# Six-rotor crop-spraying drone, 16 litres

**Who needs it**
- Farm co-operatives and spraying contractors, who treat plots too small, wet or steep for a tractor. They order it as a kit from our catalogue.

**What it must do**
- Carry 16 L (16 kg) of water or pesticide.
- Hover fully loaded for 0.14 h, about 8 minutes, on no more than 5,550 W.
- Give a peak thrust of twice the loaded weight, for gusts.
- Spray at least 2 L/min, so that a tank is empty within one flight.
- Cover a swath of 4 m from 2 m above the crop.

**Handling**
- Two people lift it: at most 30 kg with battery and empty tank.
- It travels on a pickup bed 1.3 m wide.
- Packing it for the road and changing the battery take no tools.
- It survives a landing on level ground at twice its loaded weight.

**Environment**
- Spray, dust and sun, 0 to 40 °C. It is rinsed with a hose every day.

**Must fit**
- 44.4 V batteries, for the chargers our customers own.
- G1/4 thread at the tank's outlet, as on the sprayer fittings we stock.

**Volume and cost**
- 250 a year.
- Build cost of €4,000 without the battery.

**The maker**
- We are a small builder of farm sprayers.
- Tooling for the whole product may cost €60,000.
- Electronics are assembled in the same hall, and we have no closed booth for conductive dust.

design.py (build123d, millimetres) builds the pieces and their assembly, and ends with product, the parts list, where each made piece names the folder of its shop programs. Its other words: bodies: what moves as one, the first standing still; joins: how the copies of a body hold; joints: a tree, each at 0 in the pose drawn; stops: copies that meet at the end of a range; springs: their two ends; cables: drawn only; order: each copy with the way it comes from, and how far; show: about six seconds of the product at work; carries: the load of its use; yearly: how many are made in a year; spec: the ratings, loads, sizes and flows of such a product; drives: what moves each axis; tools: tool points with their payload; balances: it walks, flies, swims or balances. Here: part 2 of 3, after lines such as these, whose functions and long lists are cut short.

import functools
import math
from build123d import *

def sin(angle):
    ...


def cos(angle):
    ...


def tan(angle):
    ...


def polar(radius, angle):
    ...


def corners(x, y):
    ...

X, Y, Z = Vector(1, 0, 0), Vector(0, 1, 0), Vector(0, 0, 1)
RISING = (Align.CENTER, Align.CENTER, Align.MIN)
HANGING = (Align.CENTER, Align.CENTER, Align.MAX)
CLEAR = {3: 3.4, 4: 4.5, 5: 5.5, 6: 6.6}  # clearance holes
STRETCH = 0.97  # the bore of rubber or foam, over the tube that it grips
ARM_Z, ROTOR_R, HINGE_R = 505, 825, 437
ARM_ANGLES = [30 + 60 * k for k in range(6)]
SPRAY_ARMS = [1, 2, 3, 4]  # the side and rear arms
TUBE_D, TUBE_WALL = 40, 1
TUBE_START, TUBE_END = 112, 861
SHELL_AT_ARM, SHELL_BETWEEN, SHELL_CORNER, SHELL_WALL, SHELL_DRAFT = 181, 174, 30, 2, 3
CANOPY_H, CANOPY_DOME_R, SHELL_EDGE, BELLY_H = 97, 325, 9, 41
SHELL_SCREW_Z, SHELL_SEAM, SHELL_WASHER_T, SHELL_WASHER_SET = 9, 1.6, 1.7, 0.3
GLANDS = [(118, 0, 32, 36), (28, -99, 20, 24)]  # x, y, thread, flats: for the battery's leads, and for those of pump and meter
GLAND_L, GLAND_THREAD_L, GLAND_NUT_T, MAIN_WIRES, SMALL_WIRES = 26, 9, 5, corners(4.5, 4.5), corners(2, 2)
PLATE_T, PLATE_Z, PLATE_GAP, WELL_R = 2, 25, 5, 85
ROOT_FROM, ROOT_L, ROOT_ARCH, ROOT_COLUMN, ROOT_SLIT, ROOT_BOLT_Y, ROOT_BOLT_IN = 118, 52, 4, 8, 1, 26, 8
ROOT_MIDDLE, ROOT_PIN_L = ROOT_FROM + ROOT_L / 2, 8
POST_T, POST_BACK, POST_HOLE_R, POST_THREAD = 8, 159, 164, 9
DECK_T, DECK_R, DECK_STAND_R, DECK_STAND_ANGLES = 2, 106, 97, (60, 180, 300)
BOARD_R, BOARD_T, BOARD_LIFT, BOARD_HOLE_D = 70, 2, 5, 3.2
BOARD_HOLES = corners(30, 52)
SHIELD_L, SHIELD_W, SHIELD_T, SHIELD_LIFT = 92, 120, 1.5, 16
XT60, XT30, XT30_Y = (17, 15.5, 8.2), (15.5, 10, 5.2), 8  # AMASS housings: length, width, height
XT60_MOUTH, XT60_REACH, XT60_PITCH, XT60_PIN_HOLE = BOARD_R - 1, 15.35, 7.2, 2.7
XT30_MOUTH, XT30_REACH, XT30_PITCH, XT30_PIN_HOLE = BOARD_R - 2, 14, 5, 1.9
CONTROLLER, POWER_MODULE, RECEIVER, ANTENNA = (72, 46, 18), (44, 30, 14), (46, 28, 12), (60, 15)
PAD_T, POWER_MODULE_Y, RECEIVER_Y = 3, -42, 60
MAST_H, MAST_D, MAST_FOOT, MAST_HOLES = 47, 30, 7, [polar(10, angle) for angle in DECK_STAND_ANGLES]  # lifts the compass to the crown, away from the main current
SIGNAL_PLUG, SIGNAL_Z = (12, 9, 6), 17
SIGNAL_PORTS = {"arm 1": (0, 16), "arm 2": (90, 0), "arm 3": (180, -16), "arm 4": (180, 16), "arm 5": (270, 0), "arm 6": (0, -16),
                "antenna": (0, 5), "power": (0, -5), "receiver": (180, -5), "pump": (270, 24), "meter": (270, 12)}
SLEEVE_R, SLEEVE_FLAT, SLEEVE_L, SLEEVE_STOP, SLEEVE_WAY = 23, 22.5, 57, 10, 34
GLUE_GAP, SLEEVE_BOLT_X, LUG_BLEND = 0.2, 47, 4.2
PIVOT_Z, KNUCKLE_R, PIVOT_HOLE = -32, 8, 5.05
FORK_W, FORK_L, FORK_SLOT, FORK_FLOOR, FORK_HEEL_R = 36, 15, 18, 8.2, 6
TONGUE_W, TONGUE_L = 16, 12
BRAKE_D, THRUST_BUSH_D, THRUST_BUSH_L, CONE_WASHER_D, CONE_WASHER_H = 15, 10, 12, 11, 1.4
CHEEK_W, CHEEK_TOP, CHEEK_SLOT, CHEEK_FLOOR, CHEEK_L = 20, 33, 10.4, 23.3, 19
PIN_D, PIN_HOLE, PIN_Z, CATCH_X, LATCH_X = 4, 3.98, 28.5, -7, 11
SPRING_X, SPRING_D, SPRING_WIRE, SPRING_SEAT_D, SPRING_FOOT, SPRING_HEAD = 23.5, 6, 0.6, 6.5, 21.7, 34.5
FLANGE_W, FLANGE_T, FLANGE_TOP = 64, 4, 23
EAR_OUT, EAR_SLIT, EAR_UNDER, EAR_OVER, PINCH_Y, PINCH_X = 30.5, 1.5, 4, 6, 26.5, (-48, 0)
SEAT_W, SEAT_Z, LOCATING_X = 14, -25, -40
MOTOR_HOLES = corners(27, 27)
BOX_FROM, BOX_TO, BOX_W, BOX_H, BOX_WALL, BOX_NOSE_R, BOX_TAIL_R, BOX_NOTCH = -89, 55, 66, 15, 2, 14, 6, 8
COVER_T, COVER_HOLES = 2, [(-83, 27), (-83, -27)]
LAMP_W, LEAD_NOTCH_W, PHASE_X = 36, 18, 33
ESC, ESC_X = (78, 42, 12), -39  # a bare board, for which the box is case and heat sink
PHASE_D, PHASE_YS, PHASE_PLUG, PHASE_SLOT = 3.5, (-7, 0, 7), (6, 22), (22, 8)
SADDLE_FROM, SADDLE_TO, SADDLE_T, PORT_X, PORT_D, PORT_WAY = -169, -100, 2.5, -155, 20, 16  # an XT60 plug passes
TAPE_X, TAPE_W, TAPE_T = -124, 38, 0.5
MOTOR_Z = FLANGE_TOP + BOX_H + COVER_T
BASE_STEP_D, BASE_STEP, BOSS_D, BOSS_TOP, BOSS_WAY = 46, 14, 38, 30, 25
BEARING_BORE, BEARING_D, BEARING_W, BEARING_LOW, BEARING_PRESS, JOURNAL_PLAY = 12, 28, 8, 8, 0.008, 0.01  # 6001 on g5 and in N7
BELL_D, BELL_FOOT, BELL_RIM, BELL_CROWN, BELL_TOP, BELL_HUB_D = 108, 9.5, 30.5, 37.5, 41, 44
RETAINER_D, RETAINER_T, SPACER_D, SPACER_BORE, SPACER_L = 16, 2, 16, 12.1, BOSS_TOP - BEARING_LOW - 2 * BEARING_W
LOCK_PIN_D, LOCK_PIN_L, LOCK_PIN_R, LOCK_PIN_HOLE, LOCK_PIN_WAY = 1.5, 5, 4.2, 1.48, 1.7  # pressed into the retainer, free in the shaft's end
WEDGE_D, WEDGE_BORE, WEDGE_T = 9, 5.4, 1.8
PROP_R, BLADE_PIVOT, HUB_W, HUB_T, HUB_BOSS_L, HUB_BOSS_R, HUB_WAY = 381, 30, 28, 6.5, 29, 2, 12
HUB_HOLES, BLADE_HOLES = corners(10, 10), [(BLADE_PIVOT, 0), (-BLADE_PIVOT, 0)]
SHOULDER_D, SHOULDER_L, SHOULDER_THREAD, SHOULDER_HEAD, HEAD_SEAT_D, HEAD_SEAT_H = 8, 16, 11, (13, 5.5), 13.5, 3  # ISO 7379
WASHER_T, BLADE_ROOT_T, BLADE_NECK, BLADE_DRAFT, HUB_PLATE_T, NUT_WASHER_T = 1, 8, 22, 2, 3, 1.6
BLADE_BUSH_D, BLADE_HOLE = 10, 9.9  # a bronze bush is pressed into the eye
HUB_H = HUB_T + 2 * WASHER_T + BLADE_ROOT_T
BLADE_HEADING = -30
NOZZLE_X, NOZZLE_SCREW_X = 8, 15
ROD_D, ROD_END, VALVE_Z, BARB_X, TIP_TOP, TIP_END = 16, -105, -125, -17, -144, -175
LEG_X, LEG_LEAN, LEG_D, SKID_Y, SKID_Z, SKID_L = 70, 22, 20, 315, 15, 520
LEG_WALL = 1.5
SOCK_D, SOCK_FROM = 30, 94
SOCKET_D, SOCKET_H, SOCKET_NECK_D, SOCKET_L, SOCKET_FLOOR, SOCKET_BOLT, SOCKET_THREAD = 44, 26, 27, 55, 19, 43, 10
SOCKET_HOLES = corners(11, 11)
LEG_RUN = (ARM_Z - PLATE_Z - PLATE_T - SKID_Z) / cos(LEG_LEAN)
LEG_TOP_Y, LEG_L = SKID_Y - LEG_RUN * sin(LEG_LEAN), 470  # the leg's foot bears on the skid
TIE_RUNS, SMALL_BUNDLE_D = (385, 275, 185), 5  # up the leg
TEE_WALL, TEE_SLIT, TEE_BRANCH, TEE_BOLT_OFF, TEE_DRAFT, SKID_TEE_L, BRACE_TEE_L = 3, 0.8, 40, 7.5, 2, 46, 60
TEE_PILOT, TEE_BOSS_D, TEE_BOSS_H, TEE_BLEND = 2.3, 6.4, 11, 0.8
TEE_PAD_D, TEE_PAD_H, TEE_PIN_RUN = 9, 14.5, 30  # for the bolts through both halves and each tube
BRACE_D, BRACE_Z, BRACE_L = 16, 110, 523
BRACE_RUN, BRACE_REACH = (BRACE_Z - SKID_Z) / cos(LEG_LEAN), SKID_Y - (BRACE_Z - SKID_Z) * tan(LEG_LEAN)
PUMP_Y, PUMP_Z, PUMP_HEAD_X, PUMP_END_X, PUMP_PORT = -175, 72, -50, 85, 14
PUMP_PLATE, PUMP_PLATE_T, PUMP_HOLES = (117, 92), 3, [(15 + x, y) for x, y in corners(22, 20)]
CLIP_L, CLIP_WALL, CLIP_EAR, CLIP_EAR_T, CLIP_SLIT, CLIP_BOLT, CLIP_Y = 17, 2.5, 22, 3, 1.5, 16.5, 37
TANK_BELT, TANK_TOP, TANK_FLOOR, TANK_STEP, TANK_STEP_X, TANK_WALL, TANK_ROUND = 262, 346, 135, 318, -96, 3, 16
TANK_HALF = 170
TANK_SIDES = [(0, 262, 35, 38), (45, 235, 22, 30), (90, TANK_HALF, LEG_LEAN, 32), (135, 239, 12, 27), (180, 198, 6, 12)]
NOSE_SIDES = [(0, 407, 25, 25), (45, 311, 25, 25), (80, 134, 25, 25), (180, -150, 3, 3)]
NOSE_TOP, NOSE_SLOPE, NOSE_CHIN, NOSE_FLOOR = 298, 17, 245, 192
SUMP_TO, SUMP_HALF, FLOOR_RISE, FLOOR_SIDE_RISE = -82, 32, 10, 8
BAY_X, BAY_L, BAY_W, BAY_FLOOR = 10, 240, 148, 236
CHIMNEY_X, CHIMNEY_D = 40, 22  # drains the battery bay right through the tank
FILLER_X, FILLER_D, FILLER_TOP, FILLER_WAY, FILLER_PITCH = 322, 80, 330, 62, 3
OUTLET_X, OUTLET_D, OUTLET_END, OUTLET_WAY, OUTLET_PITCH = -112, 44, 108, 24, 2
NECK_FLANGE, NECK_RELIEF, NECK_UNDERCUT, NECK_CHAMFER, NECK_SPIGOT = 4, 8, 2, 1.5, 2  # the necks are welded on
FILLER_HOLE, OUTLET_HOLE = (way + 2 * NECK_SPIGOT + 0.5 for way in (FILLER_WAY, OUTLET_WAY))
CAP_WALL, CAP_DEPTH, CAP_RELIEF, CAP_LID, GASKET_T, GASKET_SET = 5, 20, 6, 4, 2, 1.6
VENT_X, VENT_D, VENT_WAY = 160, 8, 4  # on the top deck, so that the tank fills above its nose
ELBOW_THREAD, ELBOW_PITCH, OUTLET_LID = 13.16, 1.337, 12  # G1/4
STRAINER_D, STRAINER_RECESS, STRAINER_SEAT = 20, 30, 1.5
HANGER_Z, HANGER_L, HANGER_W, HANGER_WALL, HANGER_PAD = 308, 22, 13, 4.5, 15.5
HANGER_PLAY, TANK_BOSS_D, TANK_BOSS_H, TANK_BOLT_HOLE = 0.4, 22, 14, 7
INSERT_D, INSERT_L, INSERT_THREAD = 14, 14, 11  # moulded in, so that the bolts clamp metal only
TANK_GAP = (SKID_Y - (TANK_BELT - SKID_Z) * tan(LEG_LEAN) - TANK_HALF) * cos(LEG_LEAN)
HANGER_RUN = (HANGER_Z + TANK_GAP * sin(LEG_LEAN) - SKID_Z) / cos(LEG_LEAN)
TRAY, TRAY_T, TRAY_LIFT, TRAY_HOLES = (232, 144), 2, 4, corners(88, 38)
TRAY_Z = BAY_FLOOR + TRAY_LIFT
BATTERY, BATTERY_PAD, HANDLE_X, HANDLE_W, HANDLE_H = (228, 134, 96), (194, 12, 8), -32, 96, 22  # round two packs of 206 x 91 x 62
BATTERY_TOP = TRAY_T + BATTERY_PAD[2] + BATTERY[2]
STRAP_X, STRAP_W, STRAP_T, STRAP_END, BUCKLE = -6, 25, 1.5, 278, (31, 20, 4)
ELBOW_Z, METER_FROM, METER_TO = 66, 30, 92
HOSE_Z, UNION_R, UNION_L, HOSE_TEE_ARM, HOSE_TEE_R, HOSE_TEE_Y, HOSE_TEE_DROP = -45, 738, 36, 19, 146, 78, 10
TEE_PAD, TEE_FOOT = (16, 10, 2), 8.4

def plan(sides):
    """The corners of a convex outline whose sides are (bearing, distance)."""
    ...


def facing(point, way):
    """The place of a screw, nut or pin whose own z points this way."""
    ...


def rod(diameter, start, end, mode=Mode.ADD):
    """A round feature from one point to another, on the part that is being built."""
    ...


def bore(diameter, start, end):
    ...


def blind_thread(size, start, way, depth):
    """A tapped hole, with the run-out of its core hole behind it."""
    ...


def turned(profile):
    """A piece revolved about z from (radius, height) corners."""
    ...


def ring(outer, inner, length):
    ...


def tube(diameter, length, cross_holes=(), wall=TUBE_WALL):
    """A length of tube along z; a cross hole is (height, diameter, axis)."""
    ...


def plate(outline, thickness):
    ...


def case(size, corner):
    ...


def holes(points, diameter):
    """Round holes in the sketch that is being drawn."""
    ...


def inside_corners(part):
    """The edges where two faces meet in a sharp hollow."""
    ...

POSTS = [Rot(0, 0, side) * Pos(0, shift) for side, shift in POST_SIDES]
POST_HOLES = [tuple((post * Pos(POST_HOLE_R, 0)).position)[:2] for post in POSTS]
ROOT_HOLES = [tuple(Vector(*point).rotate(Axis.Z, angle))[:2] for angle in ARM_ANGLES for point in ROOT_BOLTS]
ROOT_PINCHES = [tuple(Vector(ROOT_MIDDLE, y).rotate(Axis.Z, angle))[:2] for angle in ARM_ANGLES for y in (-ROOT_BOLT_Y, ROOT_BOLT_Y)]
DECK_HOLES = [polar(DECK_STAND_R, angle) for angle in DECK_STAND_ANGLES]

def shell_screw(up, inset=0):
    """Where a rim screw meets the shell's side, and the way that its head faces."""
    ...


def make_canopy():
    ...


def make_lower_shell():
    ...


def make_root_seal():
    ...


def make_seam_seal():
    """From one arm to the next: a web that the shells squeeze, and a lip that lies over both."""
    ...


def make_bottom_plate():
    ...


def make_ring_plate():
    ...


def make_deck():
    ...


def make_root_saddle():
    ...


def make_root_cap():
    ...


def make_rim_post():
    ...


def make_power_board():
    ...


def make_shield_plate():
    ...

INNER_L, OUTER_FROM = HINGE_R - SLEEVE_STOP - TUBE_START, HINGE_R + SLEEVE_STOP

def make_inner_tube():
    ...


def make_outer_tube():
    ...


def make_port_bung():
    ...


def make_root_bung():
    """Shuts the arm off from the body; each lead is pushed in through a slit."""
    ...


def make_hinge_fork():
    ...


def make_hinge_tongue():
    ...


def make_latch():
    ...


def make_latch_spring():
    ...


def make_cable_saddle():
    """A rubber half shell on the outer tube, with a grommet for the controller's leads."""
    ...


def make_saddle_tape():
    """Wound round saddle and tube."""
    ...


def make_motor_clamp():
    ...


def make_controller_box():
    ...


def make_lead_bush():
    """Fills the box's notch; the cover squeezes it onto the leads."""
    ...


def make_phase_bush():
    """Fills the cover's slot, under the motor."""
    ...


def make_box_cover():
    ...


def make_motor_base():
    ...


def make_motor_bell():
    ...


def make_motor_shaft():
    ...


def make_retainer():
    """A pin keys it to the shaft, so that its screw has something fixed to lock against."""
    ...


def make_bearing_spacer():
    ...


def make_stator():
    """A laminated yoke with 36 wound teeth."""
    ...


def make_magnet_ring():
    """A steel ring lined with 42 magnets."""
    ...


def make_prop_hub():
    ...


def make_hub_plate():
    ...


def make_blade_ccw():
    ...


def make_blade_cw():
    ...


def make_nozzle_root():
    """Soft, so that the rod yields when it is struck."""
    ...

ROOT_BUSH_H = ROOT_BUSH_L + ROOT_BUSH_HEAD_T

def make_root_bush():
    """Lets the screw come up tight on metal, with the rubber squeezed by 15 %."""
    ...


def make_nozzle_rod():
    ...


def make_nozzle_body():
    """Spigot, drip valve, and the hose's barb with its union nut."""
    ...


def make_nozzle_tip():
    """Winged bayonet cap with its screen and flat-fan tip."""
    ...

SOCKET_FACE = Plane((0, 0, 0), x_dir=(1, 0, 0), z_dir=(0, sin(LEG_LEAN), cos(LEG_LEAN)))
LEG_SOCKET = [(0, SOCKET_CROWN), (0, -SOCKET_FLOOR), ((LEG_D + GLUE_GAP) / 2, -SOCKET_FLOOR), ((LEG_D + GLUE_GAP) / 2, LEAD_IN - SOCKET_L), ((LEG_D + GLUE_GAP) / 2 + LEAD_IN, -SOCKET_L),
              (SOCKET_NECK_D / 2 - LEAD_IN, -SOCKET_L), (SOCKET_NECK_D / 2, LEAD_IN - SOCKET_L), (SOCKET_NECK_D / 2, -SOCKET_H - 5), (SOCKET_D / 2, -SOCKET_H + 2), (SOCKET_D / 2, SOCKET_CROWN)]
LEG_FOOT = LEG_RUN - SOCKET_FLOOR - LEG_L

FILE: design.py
def make_leg_socket():
    with BuildPart() as piece:
        add(turned(LEG_SOCKET))
        split(bisect_by=SOCKET_FACE, keep=Keep.BOTTOM)
        for x, y in SOCKET_HOLES:
            blind_thread(4, SOCKET_FACE.from_local_coords((x, y, 0)), -SOCKET_FACE.z_dir, SOCKET_THREAD)
        bore(CLEAR[4], (-SOCKET_D, 0, -SOCKET_BOLT), (SOCKET_D, 0, -SOCKET_BOLT))
    return piece.part


LEG_CROSS_HOLES = [(LEG_RUN - SOCKET_BOLT - LEG_FOOT, CLEAR[4], (1, 0, 0)), (HANGER_RUN - LEG_FOOT, TANK_BOLT_HOLE, (0, 1, 0)),
                   (BRACE_RUN - LEG_FOOT, CLEAR[3], (1, 0, 0)), (TEE_PIN_RUN - LEG_FOOT, CLEAR[3], (0, 1, 0))]
BRACE_CROSS_HOLES = [(BRACE_L / 2 + side * (BRACE_REACH - TEE_PIN_RUN), CLEAR[3], (1, 0, 0)) for side in (-1, 1)]
SKID_CROSS_HOLES = [(SKID_L / 2 + x, CLEAR[3], (1, 0, 0)) for x in (-LEG_X, LEG_X)]


def make_leg():
    return tube(LEG_D, LEG_L, LEG_CROSS_HOLES, LEG_WALL)


def make_skid():
    return tube(LEG_D, SKID_L, SKID_CROSS_HOLES)


def make_brace():
    return tube(BRACE_D, BRACE_L, BRACE_CROSS_HOLES)


def make_skid_sleeve():
    return ring(SOCK_D, LEG_D * STRETCH, SKID_L / 2 - SOCK_FROM)


def tee_bolts(angle, branch_d):
    across = LEG_D / 2 + TEE_BOLT_OFF
    return [((across * cos(angle) + side * (branch_d / 2 + TEE_BOLT_OFF)) / sin(angle), across) for side in (-1, 1)]


def tee_pins(angle):
    return [(0, 0), polar(TEE_PIN_RUN, angle)]


def tee_pilots(angle, branch_d):
    draft = TEE_BOSS_H * tan(0.6)
    return [Pos(point) * Solid.make_cone((TEE_PILOT + draft) / 2, (TEE_PILOT - draft) / 2, TEE_BOSS_H) for point in tee_bolts(angle, branch_d)]


def tee_half(angle, branch_d, length, seat):
    """Half a clamp for a tube along x and a branch at an angle to it; two screws draw the cap onto the seat, and a bolt pins and pinches each tube."""
    (left, across), (right, _) = tee_bolts(angle, branch_d)
    with BuildPart() as piece:
        rod(LEG_D + 2 * TEE_WALL, (-length / 2, 0, 0), (length / 2, 0, 0))
        rod(branch_d + 2 * TEE_WALL - 0.4, (0, 0, 0), polar(TEE_BRANCH, angle))
        for reach, bearing in ((length / 2, 0), (length / 2, 180), (TEE_BRANCH, angle)):  # draft on the three mouths
            mouth = Plane(polar(reach, bearing), z_dir=(*polar(cos(TEE_DRAFT), bearing), sin(TEE_DRAFT)))
            add(Solid.make_cylinder(LEG_D / 2 + TEE_WALL + 1, 5, mouth), mode=Mode.SUBTRACT)
        with BuildSketch() as web:
            with Locations((left - 4.5, 0)):
                Rectangle(right - left + 9, across + 4.5, align=Align.MIN)
            fillet(web.vertices().group_by(Axis.Y)[-1], 4.5)
        extrude(amount=TEE_SLIT / 2 + TEE_WALL)
        with Locations(*tee_bolts(angle, branch_d)):
            if seat:
                Cone(TEE_BOSS_D / 2, TEE_BOSS_D / 2 - 0.25, TEE_BOSS_H, align=RISING)
            else:
                Hole(CLEAR[3] / 2)
        if seat:
            add(tee_pilots(angle, branch_d), mode=Mode.SUBTRACT)
        with Locations(*tee_pins(angle)):
            Cone(TEE_PAD_D / 2 + 0.5, TEE_PAD_D / 2, TEE_PAD_H, align=RISING)
            Hole(CLEAR[3] / 2)
        bore(LEG_D, (-length, 0, 0), (length, 0, 0))
        bore(branch_d - 0.02, (0, 0, 0), polar(TEE_BRANCH + 1, angle))
        split(bisect_by=Plane.XY.offset(TEE_SLIT / 2))
        fillet(inside_corners(piece.part), TEE_BLEND)
    return piece.part


SKID_TEE, BRACE_TEE_CAP, BRACE_TEE_SEAT = (90, LEG_D, SKID_TEE_L), (90 - LEG_LEAN, BRACE_D, BRACE_TEE_L), (90 + LEG_LEAN, BRACE_D, BRACE_TEE_L)


def make_skid_tee_cap():
    return tee_half(*SKID_TEE, seat=False)


def make_skid_tee_seat():
    return tee_half(*SKID_TEE, seat=True)


def make_brace_tee_cap():
    return tee_half(*BRACE_TEE_CAP, seat=False)


def make_brace_tee_seat():
    return tee_half(*BRACE_TEE_SEAT, seat=True)


def tank_hanger_section():
    """A ring on the leg, with a pad for the bolt's head and a stub out to the tank."""
    stub = TANK_GAP - TANK_BOSS_H
    with BuildSketch() as sketch:
        Circle(LEG_D / 2 + HANGER_WALL)
        with Locations((0, -stub)):
            Rectangle(HANGER_W, stub + HANGER_PAD, align=(Align.CENTER, Align.MIN))
        fillet([v for v in sketch.vertices() if abs(math.hypot(v.X, v.Y) - LEG_D / 2 - HANGER_WALL) < 0.01 and abs(v.Y) > 1], 2)
        Circle((LEG_D + HANGER_PLAY) / 2, mode=Mode.SUBTRACT)
    return sketch.sketch


def make_tank_hanger():
    with BuildPart() as piece:
        extrude(tank_hanger_section(), HANGER_L / 2, both=True)
        bore(TANK_BOLT_HOLE, (0, -TANK_GAP, 0), (0, TANK_GAP, 0))
    return piece.part


def brace_clip_section():
    with BuildSketch() as sketch:
        Circle(BRACE_D / 2 + CLIP_WALL)
        Rectangle(CLIP_EAR, 2 * CLIP_EAR_T + CLIP_SLIT, align=(Align.MIN, Align.CENTER))
        Circle(BRACE_D / 2, mode=Mode.SUBTRACT)
    return sketch.sketch


def make_brace_clip():
    with BuildPart() as piece:
        extrude(brace_clip_section(), CLIP_L / 2, both=True)
        Box(CLIP_EAR, CLIP_SLIT, CLIP_L, align=(Align.MIN, Align.CENTER, Align.CENTER), mode=Mode.SUBTRACT)
        bore(CLEAR[3], (CLIP_BOLT, -BRACE_D, 0), (CLIP_BOLT, BRACE_D, 0))
    return piece.part


CLIP_HOLES = corners(LEG_X - CLIP_BOLT, CLIP_Y)
PUMP_PLATE_TOP = BRACE_Z - CLIP_SLIT / 2 - CLIP_EAR_T


def make_pump_plate():
    with BuildPart() as piece:
        with BuildSketch():
            RectangleRounded(*PUMP_PLATE, 4)
            holes(CLIP_HOLES, CLEAR[3])
            holes(PUMP_HOLES, CLEAR[4])
        extrude(amount=PUMP_PLATE_T)
    return piece.part


# ================================================================ Tank
def tank_hull(sides, low, high, inset, slopes):
    """Flat sides that lean in above and below the belt, on a sloping floor, rounded all over."""
    sides = sides + [(360 - side[0], *side[1:]) for side in sides[-2:0:-1]]
    with BuildPart() as solid:
        for z in (low + inset, TANK_BELT, high - inset):
            with BuildSketch(Plane.XY.offset(z)):
                Polygon(*plan([(bearing, reach - abs(z - TANK_BELT) * tan(over if z > TANK_BELT else under) - inset / cos((over + under) / 2)) for bearing, reach, over, under in sides]), align=None)
        loft(ruled=True)
        for slope in slopes:
            split(bisect_by=slope.offset(inset))
        fillet(solid.edges(), TANK_ROUND - inset)
    return solid.part


CHIN = Plane((NOSE_SIDES[0][1], 0, NOSE_CHIN), z_dir=(-sin(NOSE_SLOPE), 0, cos(NOSE_SLOPE)))
INSERT_SEATS = [facing((x, math.copysign(TANK_HALF - (HANGER_Z - TANK_BELT) * tan(LEG_LEAN), y), HANGER_Z), (0, y, sin(LEG_LEAN))) for x, y in corners(LEG_X, cos(LEG_LEAN))]
INSERT_SEATS += [Pos(BAY_X + x, y, BAY_FLOOR) for x, y in TRAY_HOLES]
FLOORS = [Plane((SUMP_TO, side * SUMP_HALF, TANK_FLOOR), z_dir=(-tan(FLOOR_RISE), -side * tan(FLOOR_SIDE_RISE), 1)) for side in (-1, 0, 1)]


def insert_body(coat=0):
    """An insert's outside, or the wall that grows over it in the mould."""
    with BuildPart() as solid:
        Cylinder(INSERT_D / 2 + coat, INSERT_L + coat, align=HANGING)
        fillet(solid.edges().group_by(Axis.Z)[0], 1 + coat)
    return solid.part


@functools.cache
def tank_solid(inset):
    """The tank's skin (inset = 0) or its room: body, filler nose, rear step, and the battery bay with its drain."""
    with BuildPart() as solid:
        add(tank_hull(TANK_SIDES, TANK_FLOOR, TANK_TOP, inset, FLOORS))
        add(tank_hull(NOSE_SIDES, NOSE_FLOOR, NOSE_TOP, inset, [CHIN]))
        with BuildSketch(Plane.XZ) as step:  # the sill over which the battery comes out
            foot = (TANK_STEP_X + inset * tan(30), TANK_STEP - inset)
            Polygon((-300, foot[1]), foot, (foot[0] + 40 * tan(30), foot[1] + 40), (-300, foot[1] + 40), align=None)
            fillet(step.vertices().sort_by_distance(foot)[0], 6 + inset)
        extrude(amount=TANK_HALF, both=True, mode=Mode.SUBTRACT)
        fillet(solid.edges(Select.NEW), 8 - inset)
        with BuildPart(mode=Mode.SUBTRACT) as bay:
            with BuildSketch(Plane.XY.offset(BAY_FLOOR - inset)):
                with Locations((BAY_X, 0)):
                    RectangleRounded(BAY_L + 2 * inset, BAY_W + 2 * inset, 12 + inset)
            extrude(amount=TANK_TOP - BAY_FLOOR + 10, taper=-2)
            fillet(bay.edges().group_by(Axis.Z)[0], 5 + inset)
        fillet(solid.edges(Select.NEW), 7 - inset)
        with BuildSketch(Plane.XY.offset(TRAY_Z)):
            with Locations((CHIMNEY_X, 0)):
                Circle(CHIMNEY_D / 2 + inset)
        extrude(amount=TANK_FLOOR - TRAY_Z, taper=-2, mode=Mode.SUBTRACT)
        fillet(solid.edges(Select.NEW), 7 - inset)
        add([seat * insert_body(inset) for seat in INSERT_SEATS], mode=Mode.SUBTRACT)
    return solid.part


def make_tank():
    with BuildPart() as piece:
        add(tank_solid(0))
        add(tank_solid(TANK_WALL), mode=Mode.SUBTRACT)
        bore(FILLER_HOLE, (FILLER_X, 0, NOSE_TOP - 2 * TANK_WALL), (FILLER_X, 0, FILLER_TOP))
        bore(VENT_D, (VENT_X, 0, TANK_TOP - 2 * TANK_WALL), (VENT_X, 0, TANK_TOP))
        bore(OUTLET_HOLE, (OUTLET_X, 0, OUTLET_END), (OUTLET_X, 0, TANK_FLOOR + 2 * TANK_WALL))
    return piece.part


FILLER_NECK, OUTLET_NECK = (FILLER_D, FILLER_WAY, FILLER_TOP - NOSE_TOP), (OUTLET_D, OUTLET_WAY, TANK_FLOOR - OUTLET_END)


def neck_profile(thread, way, height):
    """A threaded neck with a relief, a flange and a spigot, which is spin-welded into an opening of the tank."""
    crest, root, flange = thread / 2, thread / 2 - NECK_UNDERCUT, thread / 2 + NECK_FLANGE
    return [(way / 2, height), (crest - NECK_CHAMFER, height), (crest, height - NECK_CHAMFER), (crest, NECK_RELIEF), (root, NECK_RELIEF), (root, NECK_FLANGE), (flange, NECK_FLANGE), (flange, 0),
            (way / 2 + NECK_SPIGOT, 0), (way / 2 + NECK_SPIGOT, -TANK_WALL), (way / 2, -TANK_WALL)]


def make_filler_neck():
    return turned(neck_profile(*FILLER_NECK))


def make_outlet_neck():
    return turned(neck_profile(*OUTLET_NECK))


TANK_BOSS = [(TANK_BOLT_HOLE / 2, 0), (TANK_BOSS_D / 2, 0), (TANK_BOSS_D / 2, 4), (HANGER_W / 2 + 1, TANK_BOSS_H), (TANK_BOLT_HOLE / 2, TANK_BOSS_H)]


def make_tank_boss():
    """Clamped between hanger and insert, with its foot on the tank's wall; it is faced to suit the moulding."""
    return turned(TANK_BOSS)


def cap_profile(thread, lid, middle):
    """A screw cap, mouth down, with z = 0 on its gasket seat; middle runs from the lid's top to the seat."""
    outer, inner = thread / 2 + CAP_WALL, thread / 2
    return [(inner + 0.5, 0), (inner + 0.5, -CAP_RELIEF), (inner, -CAP_RELIEF), (inner, -CAP_DEPTH), (outer, -CAP_DEPTH), (outer, lid - 2), (outer - 2, lid), *middle]


FILLER_CAP = cap_profile(FILLER_D, CAP_LID, [(0, CAP_LID), (0, 0)])
OUTLET_CAP = cap_profile(OUTLET_D, OUTLET_LID, [(ELBOW_THREAD / 2, OUTLET_LID), (ELBOW_THREAD / 2, STRAINER_SEAT), (STRAINER_RECESS / 2, STRAINER_SEAT), (STRAINER_RECESS / 2, 0)])


def make_filler_cap():
    return turned(FILLER_CAP)


def make_outlet_cap():
    return turned(OUTLET_CAP)


def make_filler_gasket():
    return ring(FILLER_D + 0.8, FILLER_WAY, GASKET_T)


def make_outlet_gasket():
    return ring(OUTLET_D + 0.8, OUTLET_WAY, GASKET_T)


def make_battery_tray():
    with BuildPart() as piece:
        with BuildSketch():
            RectangleRounded(*TRAY, 12)
            holes(TRAY_HOLES, CLEAR[6])
            with Locations((STRAP_X, TRAY[1] / 2), (STRAP_X, -TRAY[1] / 2)):  # notches for the strap
                RectangleRounded(STRAP_W + 8, TRAY[1] - BATTERY[1], 3.2, mode=Mode.SUBTRACT)
            for side in (1, -1):
                with Locations(*[(x, side * 26) for x in range(-54, 55, 18)]):
                    SlotOverall(44, 7, rotation=side * 60, mode=Mode.SUBTRACT)
        extrude(amount=TRAY_T)
    return piece.part


# ================================================================ Bought units
def make_battery():
    with BuildPart() as piece:
        add(case(BATTERY, 8))
        fillet(piece.edges().group_by(Axis.Z)[-1], 3)
        with BuildSketch(Plane.YZ.offset(HANDLE_X)):
            with Locations((0, BATTERY[2])):
                RectangleRounded(HANDLE_W, 2 * HANDLE_H, 14)
                RectangleRounded(HANDLE_W - 10, 2 * HANDLE_H - 8, 10, mode=Mode.SUBTRACT)
        extrude(amount=10, both=True)
    return piece.part


def make_strap():
    """It lies under the tray and up both sides of the bay; z = 0 under the tray."""
    with BuildPart() as piece:
        with BuildSketch(Plane.YZ.offset(-STRAP_W / 2)) as sketch:
            with Locations((0, BATTERY_TOP)):
                Rectangle(BATTERY[1] + 2 * STRAP_T, BATTERY_TOP + STRAP_T, align=(Align.CENTER, Align.MAX))
                fillet(sketch.vertices().group_by(Axis.Y)[0], STRAP_T + 0.1)
                Rectangle(BATTERY[1], BATTERY_TOP, align=(Align.CENTER, Align.MAX), mode=Mode.SUBTRACT)
        extrude(amount=STRAP_W)
    return piece.part


def make_strap_tongue():
    """Closes the strap over the battery; its tail and buckle lie down the tank's right side."""
    start, top, end = BATTERY[1] / 2 + STRAP_T, BATTERY_TOP, STRAP_END - TRAY_Z
    shoulder, foot = (TANK_HALF + 1 - (z + TRAY_Z - TANK_BELT) * tan(LEG_LEAN) for z in (top, end))
    with BuildPart() as piece:
        with BuildSketch(Plane.YZ):
            Polygon((start, top), (start, top + STRAP_T), (-shoulder - 1, top + STRAP_T), (-foot - STRAP_T, end + 0.5), (-foot, end), (-shoulder, top), align=None)
        extrude(amount=STRAP_W / 2, both=True)
        with BuildSketch(Plane((0, -foot, end), x_dir=X, z_dir=(0, -cos(LEG_LEAN), sin(LEG_LEAN)))):
            with Locations((0, BUCKLE[1] / 2 - 1)):
                RectangleRounded(*BUCKLE[:2], 3)
                with GridLocations(0, BUCKLE[1] * 0.4, 1, 2):
                    Rectangle(STRAP_W + 1, BUCKLE[1] / 4, mode=Mode.SUBTRACT)
        extrude(amount=BUCKLE[2])
    return piece.part


PUMP_FOOT = PUMP_PLATE_TOP - PUMP_PLATE_T - PUMP_Z
PUMP_IN, PUMP_OUT = (PUMP_HEAD_X - PUMP_PORT, 12, -6), (PUMP_HEAD_X + 12, -27 - PUMP_PORT, 0)


def make_pump():
    """Diaphragm head with two push-in ports, motor can and foot."""
    with BuildPart() as piece:
        rod(54, (PUMP_HEAD_X, 0, 0), (-5, 0, 0))
        rod(46, (-5, 0, 0), (PUMP_END_X, 0, 0))
        fillet(piece.edges().group_by(Axis.X)[-1], 4)
        with Locations((15, 0, PUMP_FOOT)):
            Box(56, 52, 12, align=HANGING)
        inner = (PUMP_OUT[0], *PUMP_IN[1:])
        rod(12, PUMP_IN, inner)
        rod(9, PUMP_OUT, (PUMP_OUT[0], 0, 0))
        rod(20, PUMP_IN, Vector(PUMP_IN) + X * PUMP_PORT)
        rod(14, PUMP_OUT, Vector(PUMP_OUT) + Y * (PUMP_PORT + 2))
        bore(8, PUMP_IN, inner)
        bore(6, PUMP_OUT, (PUMP_OUT[0], 0, 0))
        bore(36, (PUMP_HEAD_X + 6, 0, 0), (PUMP_HEAD_X + 18, 0, 0))
        bore(8.1, (-26, 0, 0), (PUMP_END_X, 0, 0))
        bore(28, (20, 0, 0), (70, 0, 0))
        bore(26, (-22, 0, 0), (-10, 0, 0))
        for x, y in PUMP_HOLES:
            bore(4, (x, y, PUMP_FOOT), (x, y, PUMP_FOOT - 11))
    return piece.part


def make_pump_rotor():
    """Shaft, magnet drum and eccentric."""
    with BuildPart() as piece:
        rod(8, (-25.9, 0, 0), (PUMP_END_X, 0, 0))
        rod(27, (20.1, 0, 0), (69.9, 0, 0))
        rod(19, (-20, 0, 2), (-12, 0, 2))
    return piece.part


OUTLET_FOOT = OUTLET_END - GASKET_SET - OUTLET_LID


def make_outlet_elbow():
    """G1/4 to a 12 mm push-in socket; z = 0 under the cap."""
    drop = ELBOW_Z - OUTLET_FOOT
    with BuildPart() as piece:
        with BuildSketch():
            RegularPolygon(17 / 2, 6, major_radius=False)
        extrude(amount=-7)
        rod(ELBOW_THREAD, (0, 0, 0), (0, 0, 8))
        rod(16, (0, 0, -7), (0, 0, drop - 8))
        rod(15, (0, 0, drop), (0, -12, drop))
        rod(21, (0, -10, drop), (0, -METER_FROM, drop))
        bore(9, (0, 0, 8), (0, 0, drop - 5))
        bore(8, (0, 0, drop), (0, -METER_FROM, drop))
        bore(12, (0, 16 - METER_FROM, drop), (0, -METER_FROM, drop))
    return piece.part


def make_flow_meter():
    with BuildPart() as piece:
        rod(12, (0, 16 - METER_FROM, 0), (0, -METER_TO, 0))
        rod(26, (0, -58, -9), (0, -58, 11))
        rod(20, (0, 16 - METER_TO, 0), (0, -METER_TO, 0))
        bore(8, (0, 16 - METER_FROM, 0), (0, -METER_TO, 0))
    return piece.part


def make_strainer():
    """Its flange lies in the cap's recess, under the gasket."""
    outer, inner, flange = STRAINER_D / 2, STRAINER_D / 2 - 1.5, STRAINER_RECESS / 2 - 0.2
    with BuildPart() as piece:
        add(turned([(inner, 0), (flange, 0), (flange, STRAINER_SEAT), (outer, STRAINER_SEAT), (outer, 30), (0, 30), (0, 28.5), (inner, 28.5)]))
        with PolarLocations(STRAINER_D / 2, 4):
            with Locations((0, 0, 16)):
                Box(8, 9, 22, mode=Mode.SUBTRACT)
    return piece.part


def make_vent():
    """A rubber breather whose barb catches under the tank's wall; z = 0 on the tank."""
    way, neck = VENT_WAY / 2, VENT_D / 2 / STRETCH
    return turned([(way, 3), (7, 3), (8, 0), (neck, 0), (neck, -TANK_WALL), (neck + 0.8, -TANK_WALL), (neck - 0.8, -TANK_WALL - 3), (way, -TANK_WALL - 3)])


def make_hose_tee():
    with BuildPart() as piece:
        rod(14, (-HOSE_TEE_ARM, 0, 0), (HOSE_TEE_ARM, 0, 0))
        rod(13, (0, 0, 0), (0, HOSE_TEE_ARM, 0))
        with Locations((0, 0, 5)):
            Box(*TEE_PAD[:2], TEE_FOOT - 5, align=RISING)
        bore(6, (-HOSE_TEE_ARM, 0, 0), (HOSE_TEE_ARM, 0, 0))
        bore(5.5, (0, 0, 0), (0, HOSE_TEE_ARM, 0))
    return piece.part


def sleeve(diameter, length, way=0):
    """A plug pair or a hose union along z, with a collar at each end."""
    half = [(diameter / 2 - 1.5, length / 2), (diameter / 2 - 1.5, length / 2 - 3), (diameter / 2, length / 2 - 3), (diameter / 2, 5), (diameter / 2 - 1, 3)]
    return turned([(way / 2, length / 2), *half, *[(r, -z) for r, z in half[::-1]], (way / 2, -length / 2)])


def keyed(size, start, end, inset=0):
    """The section of a plug, with two corners cut as its key, from x = start to end."""
    with BuildPart() as piece:
        with BuildSketch(Plane.YZ.offset(start)) as sketch:
            with Locations((0, size[2] / 2)):
                Rectangle(size[1] - 2 * inset, size[2] - 2 * inset)
            chamfer(sketch.vertices().group_by(Axis.X)[0], size[2] / 6)
        extrude(amount=end - start)
    return piece.part


def socket(size):
    with BuildPart() as piece:
        add(keyed(size, -size[0], 0))
        add(keyed(size, -7, 0, 1), mode=Mode.SUBTRACT)
    return piece.part


def plug(size):
    with BuildPart() as piece:
        add(keyed(size, 0, size[0] - 4))
        add(keyed(size, -7, 0, 0.98))
    return piece.part


def module(size):
    with BuildPart() as piece:
        add(case(size, 3))
        chamfer(piece.edges().group_by(Axis.Z)[-1], 1)
    return piece.part


CONTROLLER_Z = BOARD_LIFT - PLATE_Z + BOARD_T + SHIELD_LIFT + SHIELD_T + PAD_T
PORTS = {name: Rot(0, 0, side) * Pos(CONTROLLER[side // 90 % 2] / 2, shift, SIGNAL_Z - SIGNAL_PLUG[2] / 2) for name, (side, shift) in SIGNAL_PORTS.items()}


def make_flight_controller():
    with BuildPart() as piece:
        add(case(CONTROLLER, 2))
        add([Pos(0, 0, -CONTROLLER_Z) * port * keyed(SIGNAL_PLUG, -7, 0, 1) for port in PORTS.values()], mode=Mode.SUBTRACT)
    return piece.part


def make_antenna_mast():
    with BuildPart() as piece:
        add(turned([(0, 0), (MAST_D / 2, 0), (MAST_D / 2, MAST_FOOT), (4, MAST_FOOT), (4, MAST_H - 6), (MAST_D / 2 + 5, MAST_H - 2), (MAST_D / 2 + 5, MAST_H), (0, MAST_H)]))
        for x, y in MAST_HOLES:
            bore(3, (x, y, 0), (x, y, MAST_FOOT))
    return piece.part


def make_antenna():
    return turned([(0, 0), (ANTENNA[0] / 2, 0), (ANTENNA[0] / 2, ANTENNA[1] - 5), (ANTENNA[0] / 2 - 6, ANTENNA[1]), (0, ANTENNA[1])])


def gland(thread, flats, wires, wire_d):
    """A cable gland whose insert has a hole for each wire; z = 0 on the plate, and its thread points up."""
    with BuildPart() as piece:
        with BuildSketch():
            RegularPolygon(flats / 2, 6, major_radius=False)
        extrude(amount=-4)
        Cylinder(flats / 2, GLAND_L, align=HANGING)
        chamfer(piece.edges().group_by(Axis.Z)[0], 2.5)
        Cylinder(thread / 2, GLAND_THREAD_L, align=RISING)
        with Locations(*wires):
            Hole(wire_d / 2)
    return piece.part


def hexagon(flats, height, hole):
    """A thin nut or a tapped standoff."""
    with BuildPart() as piece:
        with BuildSketch():
            RegularPolygon(flats / 2, 6, major_radius=False)
        extrude(amount=height)
        Hole(hole / 2)
    return piece.part


def cable_tie(bundle_d):
    """Round a leg and what runs along its -x side."""
    def loop(grow):
        big, small, reach = LEG_D / 2 + grow, bundle_d / 2 + grow, (LEG_D + bundle_d) / 2
        turn = math.degrees(math.acos((small - big) / reach))
        with BuildSketch() as sketch:
            with BuildLine():
                front = ThreePointArc(polar(big, -turn), (big, 0), polar(big, turn))
                back = ThreePointArc(*[Vector(polar(small, angle)) - X * reach for angle in (turn, 180, -turn)])
                Line(front @ 1, back @ 0)
                Line(back @ 1, front @ 0)
            make_face()
        return sketch.sketch

    return plate(loop(1) - loop(0), 3.6)


def tube_plug(diameter, head_d):
    inner = (diameter / 2 - TUBE_WALL) / STRETCH
    return turned([(0, 0), (inner - 1.5, 0), (inner - 1.5, -10), (inner, -10), (inner, 0), (head_d / 2, 0), (head_d / 2 - 1, 2), (0, 2)])


def cap_screw(size, length):
    head = {3: 5.5, 4: 7, 5: 8.5, 6: 10}[size]
    with BuildPart() as piece:
        Cylinder(head / 2, size, align=RISING)
        Cylinder(size / 2, length, align=HANGING)
        with BuildSketch(Plane.XY.offset(size)):
            RegularPolygon(size * 0.4, 6, major_radius=False)
        extrude(amount=-size * 0.55, mode=Mode.SUBTRACT)
    return piece.part


def make_blade_bolt():
    """The blade turns on its ground shoulder, which ends inside the hub plate, so that the nut sets the friction."""
    with BuildPart() as piece:
        Cylinder(SHOULDER_HEAD[0] / 2, SHOULDER_HEAD[1], align=RISING)
        Cylinder((SHOULDER_D - 0.03) / 2, SHOULDER_L, align=HANGING)
        Cylinder(6 / 2, SHOULDER_L + SHOULDER_THREAD, align=HANGING)
        with BuildSketch(Plane.XY.offset(SHOULDER_HEAD[1])):
            RegularPolygon(4 / 2, 6, major_radius=False)
        extrude(amount=-3.3, mode=Mode.SUBTRACT)
    return piece.part


def button_screw(size, length):
    head, high = {3: 5.7, 4: 7.6, 5: 9.5, 6: 10.5}[size], 0.55 * size
    return turned([(0, -length), (size / 2, -length), (size / 2, 0), (head / 2, 0), (head * 0.45, high * 0.4), (head * 0.2, high), (0, high)])


def locknut(size):
    flats, body, high = {3: (5.5, 2.4, 4), 4: (7, 3.2, 5), 5: (8, 4.7, 6.2), 6: (10, 5.2, 7)}[size]
    with BuildPart() as piece:
        with BuildSketch():
            RegularPolygon(flats / 2, 6, major_radius=False)
        extrude(amount=body)
        Cylinder(flats * 0.46, high, align=RISING)
        Hole(size / 2)
    return piece.part


def dowel(size, length):
    return turned([(0, 0), (size / 2 - 0.4, 0), (size / 2, 0.4), (size / 2, length - 0.4), (size / 2 - 0.4, length), (0, length)])


def insert(collar):
    with BuildPart() as piece:
        add(insert_body())
        if collar:
            Cylinder(INSERT_D / 2, collar, align=RISING)
        with Locations((0, 0, collar)):
            Hole(6 / 2, INSERT_THREAD)
    return piece.part


def make_tank_insert():
    return insert(0)


def make_tray_insert():
    """Its collar holds the tray off the bay's floor, over the strap and the drain."""
    return insert(TRAY_LIFT)


def make_tee_screw():
    return turned([(0, -13), (0.3, -13), (1.45, -10.7), (1.45, 0), (2.75, 0), (2.75, 1.4), (1.8, 2.4), (0, 2.4)])


def make_lamp():
    with BuildPart() as piece:
        Box(10, LAMP_W - 0.2, BOX_NOTCH - 0.1, align=RISING)
        fillet(piece.edges().filter_by(Axis.Z).group_by(Axis.X)[-1], 2.5)
    return piece.part


# ================================================================ Places
def on(frames, *places):
    """Each of the places on each of the frames."""
    return [frame * place for frame in frames for place in places]


OVER = Rot(180, 0, 0)
ALONG_X = Plane.YZ.location  # a piece's z along x, its y up
HUB = Pos(0, 0, ARM_Z)
ARMS = [HUB * Rot(0, 0, angle) for angle in ARM_ANGLES]
HINGES = [arm * Pos(HINGE_R, 0) for arm in ARMS]
PODS = [arm * Pos(ROTOR_R, 0) for arm in ARMS]
MOTORS = [pod * Pos(0, 0, MOTOR_Z) for pod in PODS]
ROTORS = [motor * Rot(0, 0, BLADE_HEADING - angle) for motor, angle in zip(MOTORS, ARM_ANGLES)]
PROPS = [rotor * Pos(0, 0, BELL_TOP) for rotor in ROTORS]
PIVOTS = [Rot(0, 0, turn) * Pos(BLADE_PIVOT, 0) for turn in (0, 180)]
BLADE_Z = HUB_T + WASHER_T + BLADE_ROOT_T / 2

BEARING_SEATS = [Pos(0, 0, BEARING_LOW), Pos(0, 0, BOSS_TOP - BEARING_W)]
NOZZLES = [PODS[k] * Pos(NOZZLE_X, 0) for k in SPRAY_ARMS]
GEAR_SIDES = [Rot(0, 0, 0), Rot(0, 0, 180)]
SKIDS = [side * Pos(0, SKID_Y, SKID_Z) for side in GEAR_SIDES]
LEGS = [skid * Pos(x, 0) * Rot(LEG_LEAN, 0, 0) for skid in SKIDS for x in (LEG_X, -LEG_X)]  # left front, left rear, right rear, right front
SOCKETS = [leg * Pos(0, 0, LEG_RUN) for leg in LEGS]
HANGERS = [leg * Pos(0, 0, HANGER_RUN) for leg in LEGS]
SKID_TEES = [Plane((0, 0, 0), x_dir=X * way, z_dir=Y * -way).location for way in (1, -1)]
BRACE_TEES = [Plane((0, 0, BRACE_RUN), x_dir=Z * way, z_dir=X * way).location for way in (1, -1)]
CLIPS = [Plane((math.copysign(LEG_X, x), PUMP_Y + y, BRACE_Z), x_dir=(-x, 0, 0), z_dir=Y).location for x, y in CLIP_HOLES]
PUMP = Pos(0, PUMP_Y, PUMP_Z)
TRAY_AT = Pos(BAY_X, 0, TRAY_Z)
BOSSES = [hanger * facing((0, -TANK_GAP, 0), Y) for hanger in HANGERS]
FILLER = Pos(FILLER_X, 0, FILLER_TOP + GASKET_SET)
OUTLET = Pos(OUTLET_X, 0, OUTLET_END - GASKET_SET) * OVER
BOARD_Z = BOARD_LIFT - PLATE_Z
BOARD_TOP = HUB * Pos(0, 0, BOARD_Z + BOARD_T)
SHIELD_TOP = BOARD_TOP * Pos(0, 0, SHIELD_LIFT + SHIELD_T)
DECK_TOP = HUB * Pos(0, 0, PLATE_Z + PLATE_T + DECK_T)
ARM_SOCKETS = [Rot(0, 0, angle) * Pos(XT60_MOUTH, 0) for angle in ARM_ANGLES]
SMALL_SOCKETS = [Rot(0, 0, 180) * Pos(XT30_MOUTH, y) for y in (XT30_Y, -XT30_Y)]  # pump, power module
TEE_Z = -BELLY_H - HOSE_TEE_DROP
HOSE_TEES = [ARMS[4] * Pos(HOSE_TEE_R, 0, TEE_Z) * Rot(0, 0, 180), *[HUB * side * Pos(0, HOSE_TEE_Y, TEE_Z) for side in GEAR_SIDES[::-1]]]  # all clear of the battery's way out
PHASE_Z = FLANGE_TOP + BOX_WALL + 4
TEE_PINS = [pin for cap, (angle, *_) in ((SKID_TEES[1], SKID_TEE), (BRACE_TEES[0], BRACE_TEE_CAP)) for pin in on(on(LEGS, cap), *map(Pos, tee_pins(angle)))]


def at(points, z, turn=Location()):
    return [Pos(x, y, z) * turn for x, y in points]


def copies(piece, places):
    return [place * piece for place in places]


def tee_screws(cap, shape):
    return on(on(LEGS, cap), *at(tee_bolts(*shape[:2]), TEE_SLIT / 2 + TEE_WALL))


if __name__ == "__main__":
    top, under = PLATE_Z + PLATE_T, -PLATE_Z - PLATE_T
    assembly = Compound(children=[
        HUB * make_canopy(),  # Canopy-1
        HUB * make_lower_shell(),  # Lower shell-1
        *copies(make_seam_seal(), [arm * Rot(0, 0, -30) for arm in ARMS]),  # Seam seal
        *copies(ring(7, 3, SHELL_WASHER_T + SHELL_WASHER_SET), on(on([HUB], *POSTS), shell_screw(1, SHELL_WASHER_SET), shell_screw(-1, SHELL_WASHER_SET))),  # Shell washer
        *copies(button_screw(3, 10), on(on([HUB], *POSTS), shell_screw(1, -SHELL_WASHER_T), shell_screw(-1, -SHELL_WASHER_T))),  # Shell screw
        HUB * Pos(*GLANDS[0][:2], under) * gland(*GLANDS[0][2:], MAIN_WIRES, 7),  # Battery gland-1
        HUB * Pos(*GLANDS[1][:2], under) * gland(*GLANDS[1][2:], SMALL_WIRES, 2),  # Pump gland-1
        HUB * Pos(*GLANDS[0][:2], -PLATE_Z) * hexagon(GLANDS[0][3] + 3, GLAND_NUT_T, GLANDS[0][2]),  # Battery gland nut-1
        HUB * Pos(*GLANDS[1][:2], -PLATE_Z) * hexagon(GLANDS[1][3] + 3, GLAND_NUT_T, GLANDS[1][2]),  # Pump gland nut-1
        HUB * Pos(0, 0, under) * make_bottom_plate(),  # Bottom plate-1
        HUB * Pos(0, 0, PLATE_Z) * make_ring_plate(),  # Ring plate-1
        HUB * Pos(0, 0, top) * make_deck(),  # Deck-1
        *copies(make_rim_post(), on(on([HUB], *POSTS), Pos(POST_HOLE_R, 0))),  # Rim post
        *copies(ring(6, 3, 2 * PLATE_Z), on([HUB], *at(DECK_HOLES, -PLATE_Z))),  # Deck standoff
        *copies(button_screw(3, 10), on([HUB], *at(POST_HOLES + DECK_HOLES, under, OVER), *at(POST_HOLES, top), *at(DECK_HOLES, top + DECK_T))),  # Plate screw
        *copies(make_root_saddle(), on(ARMS, Pos(ROOT_MIDDLE, 0) * OVER)),  # Root saddle
        *copies(dowel(PIN_D, ROOT_PIN_L), on(ARMS, Pos(ROOT_MIDDLE, 0, -TUBE_D / 2 - ROOT_ARCH))),  # Root pin
        *copies(make_root_cap(), on(ARMS, Pos(ROOT_MIDDLE, 0))),  # Root cap
        *copies(cap_screw(4, 35), on([HUB], *at(ROOT_PINCHES, PLATE_Z))),  # Root clamp screw
        *copies(cap_screw(4, 12), on([HUB], *at(ROOT_HOLES, under, OVER), *at(ROOT_HOLES, top))),  # Frame screw
        *copies(make_root_seal(), on(ARMS, Pos(SHELL_AT_ARM, 0) * ALONG_X)),  # Root seal
        *copies(make_root_bung(), on(ARMS, Pos(TUBE_START, 0) * ALONG_X)),  # Root bung
        HUB * Pos(0, 0, BOARD_Z) * make_power_board(),  # Power board-1
        *copies(hexagon(5.5, BOARD_LIFT, 3), on([HUB], *at(BOARD_HOLES, -PLATE_Z))),  # Board spacer
        *copies(hexagon(5.5, SHIELD_LIFT, 3), on([BOARD_TOP], *at(BOARD_HOLES, 0))),  # Board standoff
        *copies(button_screw(3, 16), on([HUB], *at(BOARD_HOLES, under, OVER))),  # Board screw
        *copies(socket(XT60), on([BOARD_TOP], *ARM_SOCKETS)),  # Arm socket
        *copies(plug(XT60), on([BOARD_TOP], *ARM_SOCKETS)),  # Arm plug
        *copies(socket(XT30), on([BOARD_TOP], *SMALL_SOCKETS)),  # Small socket
        *copies(plug(XT30), on([BOARD_TOP], *SMALL_SOCKETS)),  # Small plug
        SHIELD_TOP * Pos(0, 0, -SHIELD_T) * make_shield_plate(),  # Shield plate-1
        *copies(button_screw(3, 8), on([SHIELD_TOP], *at(BOARD_HOLES, 0))),  # Shield screw
        SHIELD_TOP * case((CONTROLLER[0] - 6, CONTROLLER[1] - 6, PAD_T), 3),  # Damping pad-1
        HUB * Pos(0, 0, CONTROLLER_Z) * make_flight_controller(),  # Flight controller-1
        *copies(plug(SIGNAL_PLUG), on([HUB], *PORTS.values())),  # Signal plug
        SHIELD_TOP * Pos(0, POWER_MODULE_Y) * module(POWER_MODULE),  # Power module-1
        DECK_TOP * Pos(0, RECEIVER_Y) * module(RECEIVER),  # Receiver-1
        DECK_TOP * make_antenna_mast(),  # Antenna mast-1
        *copies(button_screw(3, 8), on([DECK_TOP], *at(MAST_HOLES, -DECK_T, OVER))),  # Mast screw
        DECK_TOP * Pos(0, 0, MAST_H) * make_antenna(),  # Satellite antenna-1
        *copies(make_inner_tube(), on(ARMS, Pos(TUBE_START, 0) * ALONG_X)),  # Inner tube
        *copies(make_outer_tube(), on(ARMS, Pos(OUTER_FROM, 0) * ALONG_X)),  # Outer tube
        *copies(make_hinge_fork(), HINGES),  # Hinge fork
        *copies(make_hinge_tongue(), HINGES),  # Hinge tongue
        *copies(ring(BRAKE_D, 5.3, (FORK_SLOT - TONGUE_W) / 2), on(HINGES, facing((0, TONGUE_W / 2, PIVOT_Z), Y))),  # Brake washer
        *copies(ring(THRUST_BUSH_D - 0.05, 5.1, THRUST_BUSH_L), on(HINGES, facing((0, -TONGUE_W / 2, PIVOT_Z), -Y))),  # Thrust bush
        *copies(ring(CONE_WASHER_D, 5.3, CONE_WASHER_H), on(HINGES, facing((0, -TONGUE_W / 2 - THRUST_BUSH_L, PIVOT_Z), -Y))),  # Spring washer
        *copies(cap_screw(3, 50), on(HINGES, *[facing((x, -SLEEVE_FLAT, 0), -Y) for x in (-SLEEVE_BOLT_X, SLEEVE_BOLT_X)])),  # Sleeve bolt
        *copies(locknut(3), on(HINGES, *[facing((x, SLEEVE_FLAT, 0), Y) for x in (-SLEEVE_BOLT_X, SLEEVE_BOLT_X)])),  # Sleeve nut
        *copies(cap_screw(5, 50), on(HINGES, facing((0, -TONGUE_W / 2 - THRUST_BUSH_L - CONE_WASHER_H, PIVOT_Z), -Y))),  # Hinge bolt
        *copies(locknut(5), on(HINGES, facing((0, FORK_W / 2, PIVOT_Z), Y))),  # Hinge nut
        *copies(dowel(PIN_D, CHEEK_W), on(HINGES, facing((CATCH_X, -CHEEK_W / 2, PIN_Z), Y))),  # Catch pin
        *copies(dowel(PIN_D, CHEEK_W), on(HINGES, facing((LATCH_X, -CHEEK_W / 2, PIN_Z), Y))),  # Latch pin
        *copies(make_latch(), HINGES),  # Latch
        *copies(make_latch_spring(), on(HINGES, Pos(SPRING_X, 0, SPRING_FOOT))),  # Latch spring
        *copies(make_cable_saddle(), on(PODS, Pos(PORT_X, 0))),  # Cable saddle
        *copies(make_port_bung(), on(PODS, Pos(PORT_X, 0, TUBE_D / 2) * Rot(0, 0, 90))),  # Port bung
        *copies(make_saddle_tape(), on(PODS, Pos(TAPE_X - TAPE_W / 2, 0) * ALONG_X)),  # Saddle tape
        *copies(tube_plug(TUBE_D, TUBE_D - 0.4), on(ARMS, Pos(TUBE_END, 0) * ALONG_X)),  # Arm end plug
        *copies(make_motor_clamp(), PODS),  # Motor clamp
        *copies(cap_screw(4, 12), on(PODS, *at([(x, PINCH_Y) for x in PINCH_X], -EAR_UNDER - EAR_SLIT / 2, OVER))),  # Pinch screw
        *copies(button_screw(4, 8), on(PODS, Pos(LOCATING_X, 0, SEAT_Z) * OVER)),  # Locating screw
        *copies(make_controller_box(), on(PODS, Pos(0, 0, FLANGE_TOP))),  # Controller box
        *copies(module(ESC), on(PODS, Pos(ESC_X, 0, FLANGE_TOP + BOX_WALL))),  # Speed controller
        *copies(sleeve(*PHASE_PLUG), on(PODS, *at([(ESC_X + (ESC[0] + PHASE_PLUG[1]) / 2, y) for y in PHASE_YS], PHASE_Z, ALONG_X))),  # Phase plug
        *copies(make_lamp(), on(PODS, Pos(BOX_TO - 2, 0, FLANGE_TOP + BOX_H - BOX_NOTCH))),  # Lamp
        *copies(make_lead_bush(), on(PODS, Pos(BOX_FROM, 0, FLANGE_TOP + BOX_H - BOX_NOTCH / 2) * ALONG_X)),  # Lead bush
        *copies(make_box_cover(), on(PODS, Pos(0, 0, FLANGE_TOP + BOX_H))),  # Box cover
        *copies(make_phase_bush(), on(MOTORS, Pos(PHASE_X, 0, -COVER_T) * Rot(0, 0, 90))),  # Phase bush
        *copies(button_screw(3, 8), on(MOTORS, *at(COVER_HOLES, 0))),  # Cover screw
        *copies(cap_screw(4, 30), on(PODS, *at(MOTOR_HOLES, FLANGE_TOP - FLANGE_T, OVER))),  # Motor screw
        *copies(make_motor_base(), MOTORS),  # Motor base
        *copies(make_stator(), on(MOTORS, Pos(0, 0, BASE_STEP))),  # Stator
        *copies(ring(BEARING_D, 18.1, BEARING_W), on(MOTORS, *BEARING_SEATS)),  # Bearing outer ring
        *copies(ring(17.1, BEARING_BORE, BEARING_W), on(MOTORS, *BEARING_SEATS)),  # Bearing inner ring
        *copies(make_bearing_spacer(), on(MOTORS, Pos(0, 0, BEARING_LOW + BEARING_W))),  # Bearing spacer
        *copies(make_motor_bell(), ROTORS),  # Motor bell
        *copies(make_magnet_ring(), on(ROTORS, Pos(0, 0, BASE_STEP - 1))),  # Magnet ring
        *copies(make_motor_shaft(), ROTORS),  # Motor shaft
        *copies(make_retainer(), on(ROTORS, Pos(0, 0, BEARING_LOW - RETAINER_T))),  # Retainer
        *copies(dowel(LOCK_PIN_D, LOCK_PIN_L), on(ROTORS, Pos(LOCK_PIN_R, 0, BEARING_LOW - RETAINER_T))),  # Retainer pin
        *copies(ring(WEDGE_D, WEDGE_BORE, WEDGE_T), on(ROTORS, Pos(0, 0, BEARING_LOW - RETAINER_T - WEDGE_T))),  # Wedge washer
        *copies(button_screw(5, 12), on(ROTORS, Pos(0, 0, BEARING_LOW - RETAINER_T - WEDGE_T) * OVER)),  # Retainer screw
        *copies(make_prop_hub(), PROPS),  # Prop hub
        *copies(make_hub_plate(), on(PROPS, Pos(0, 0, HUB_H))),  # Hub plate
        *copies(cap_screw(3, 25), on(PROPS, *at(HUB_HOLES, HUB_H + HUB_PLATE_T))),  # Hub screw
        *copies(make_blade_ccw(), on(on(PROPS[0::2], *PIVOTS), Pos(0, 0, BLADE_Z))),  # Blade CCW
        *copies(make_blade_cw(), on(on(PROPS[1::2], *PIVOTS), Pos(0, 0, BLADE_Z))),  # Blade CW
        *copies(ring(BLADE_BUSH_D, SHOULDER_D + 0.02, BLADE_ROOT_T), on(on(PROPS, *PIVOTS), Pos(0, 0, HUB_T + WASHER_T))),  # Blade bush
        *copies(ring(16, 8.4, WASHER_T), on(on(PROPS, *PIVOTS), Pos(0, 0, HUB_T), Pos(0, 0, HUB_H - WASHER_T))),  # Friction washer
        *copies(make_blade_bolt(), on(on(PROPS, *PIVOTS), Pos(0, 0, HEAD_SEAT_H) * OVER)),  # Blade bolt
        *copies(ring(12, 6.4, NUT_WASHER_T), on(on(PROPS, *PIVOTS), Pos(0, 0, HUB_H + HUB_PLATE_T))),  # Nut washer
        *copies(locknut(6), on(on(PROPS, *PIVOTS), Pos(0, 0, HUB_H + HUB_PLATE_T + NUT_WASHER_T))),  # Blade nut
        *copies(make_nozzle_root(), on(NOZZLES, Pos(0, 0, SEAT_Z))),  # Nozzle root
        *copies(make_root_bush(), on(NOZZLES, *at([(NOZZLE_SCREW_X, 0), (-NOZZLE_SCREW_X, 0)], SEAT_Z))),  # Root bush
        *copies(button_screw(3, 8), on(NOZZLES, *at([(NOZZLE_SCREW_X, 0), (-NOZZLE_SCREW_X, 0)], SEAT_Z - ROOT_BUSH_H, OVER))),  # Nozzle screw
        *copies(make_nozzle_rod(), on(NOZZLES, Pos(0, 0, ROD_END))),  # Nozzle rod
        *copies(make_nozzle_body(), NOZZLES),  # Nozzle body
        *copies(make_nozzle_tip(), NOZZLES),  # Nozzle tip
        *copies(sleeve(14, UNION_L, 6), on([ARMS[k] for k in SPRAY_ARMS], Pos(UNION_R, 0, HOSE_Z) * ALONG_X)),  # Hose union
        *copies(make_hose_tee(), HOSE_TEES),  # Hose tee
        *copies(case(TEE_PAD, 1), on(HOSE_TEES, Pos(0, 0, TEE_FOOT))),  # Tee pad
        *copies(make_leg_socket(), SOCKETS),  # Leg socket
        *copies(cap_screw(4, 10), on(on(SOCKETS, SOCKET_FACE.location), *at(SOCKET_HOLES, PLATE_T))),  # Socket screw
        *copies(make_leg(), on(LEGS, Pos(0, 0, LEG_FOOT))),  # Leg
        *copies(button_screw(4, 35), on(SOCKETS, facing((SOCKET_NECK_D / 2, 0, -SOCKET_BOLT), X))),  # Leg bolt
        *copies(locknut(4), on(SOCKETS, facing((-SOCKET_NECK_D / 2, 0, -SOCKET_BOLT), -X))),  # Leg nut
        *copies(cable_tie(8), on([LEGS[2]], *[Pos(0, 0, run) for run in TIE_RUNS])),  # Hose tie
        *copies(cable_tie(SMALL_BUNDLE_D), on([LEGS[3]], *[Pos(0, 0, run) for run in TIE_RUNS])),  # Lead tie
        *copies(make_skid(), on(SKIDS, Rot(LEG_LEAN, 0, 0) * Pos(-SKID_L / 2, 0) * ALONG_X)),  # Skid
        *copies(make_skid_sleeve(), on(SKIDS, facing((SOCK_FROM, 0, 0), X), facing((-SOCK_FROM, 0, 0), -X))),  # Skid sleeve
        *copies(tube_plug(LEG_D, SOCK_D - 4), on(SKIDS, facing((SKID_L / 2, 0, 0), X), facing((-SKID_L / 2, 0, 0), -X))),  # Skid plug
        *copies(make_skid_tee_seat(), on(LEGS, SKID_TEES[0])),  # Skid tee seat
        *copies(make_skid_tee_cap(), on(LEGS, SKID_TEES[1])),  # Skid tee cap
        *copies(make_brace(), [Plane((x, -BRACE_L / 2, BRACE_Z), x_dir=X, z_dir=Y).location for x in (LEG_X, -LEG_X)]),  # Brace
        *copies(make_brace_tee_cap(), on(LEGS, BRACE_TEES[0])),  # Brace tee cap
        *copies(make_brace_tee_seat(), on(LEGS, BRACE_TEES[1])),  # Brace tee seat
        *copies(make_tee_screw(), tee_screws(SKID_TEES[1], SKID_TEE) + tee_screws(BRACE_TEES[0], BRACE_TEE_CAP)),  # Tee screw
        *copies(button_screw(3, 35), on(TEE_PINS, Pos(0, 0, TEE_PAD_H))),  # Tee bolt
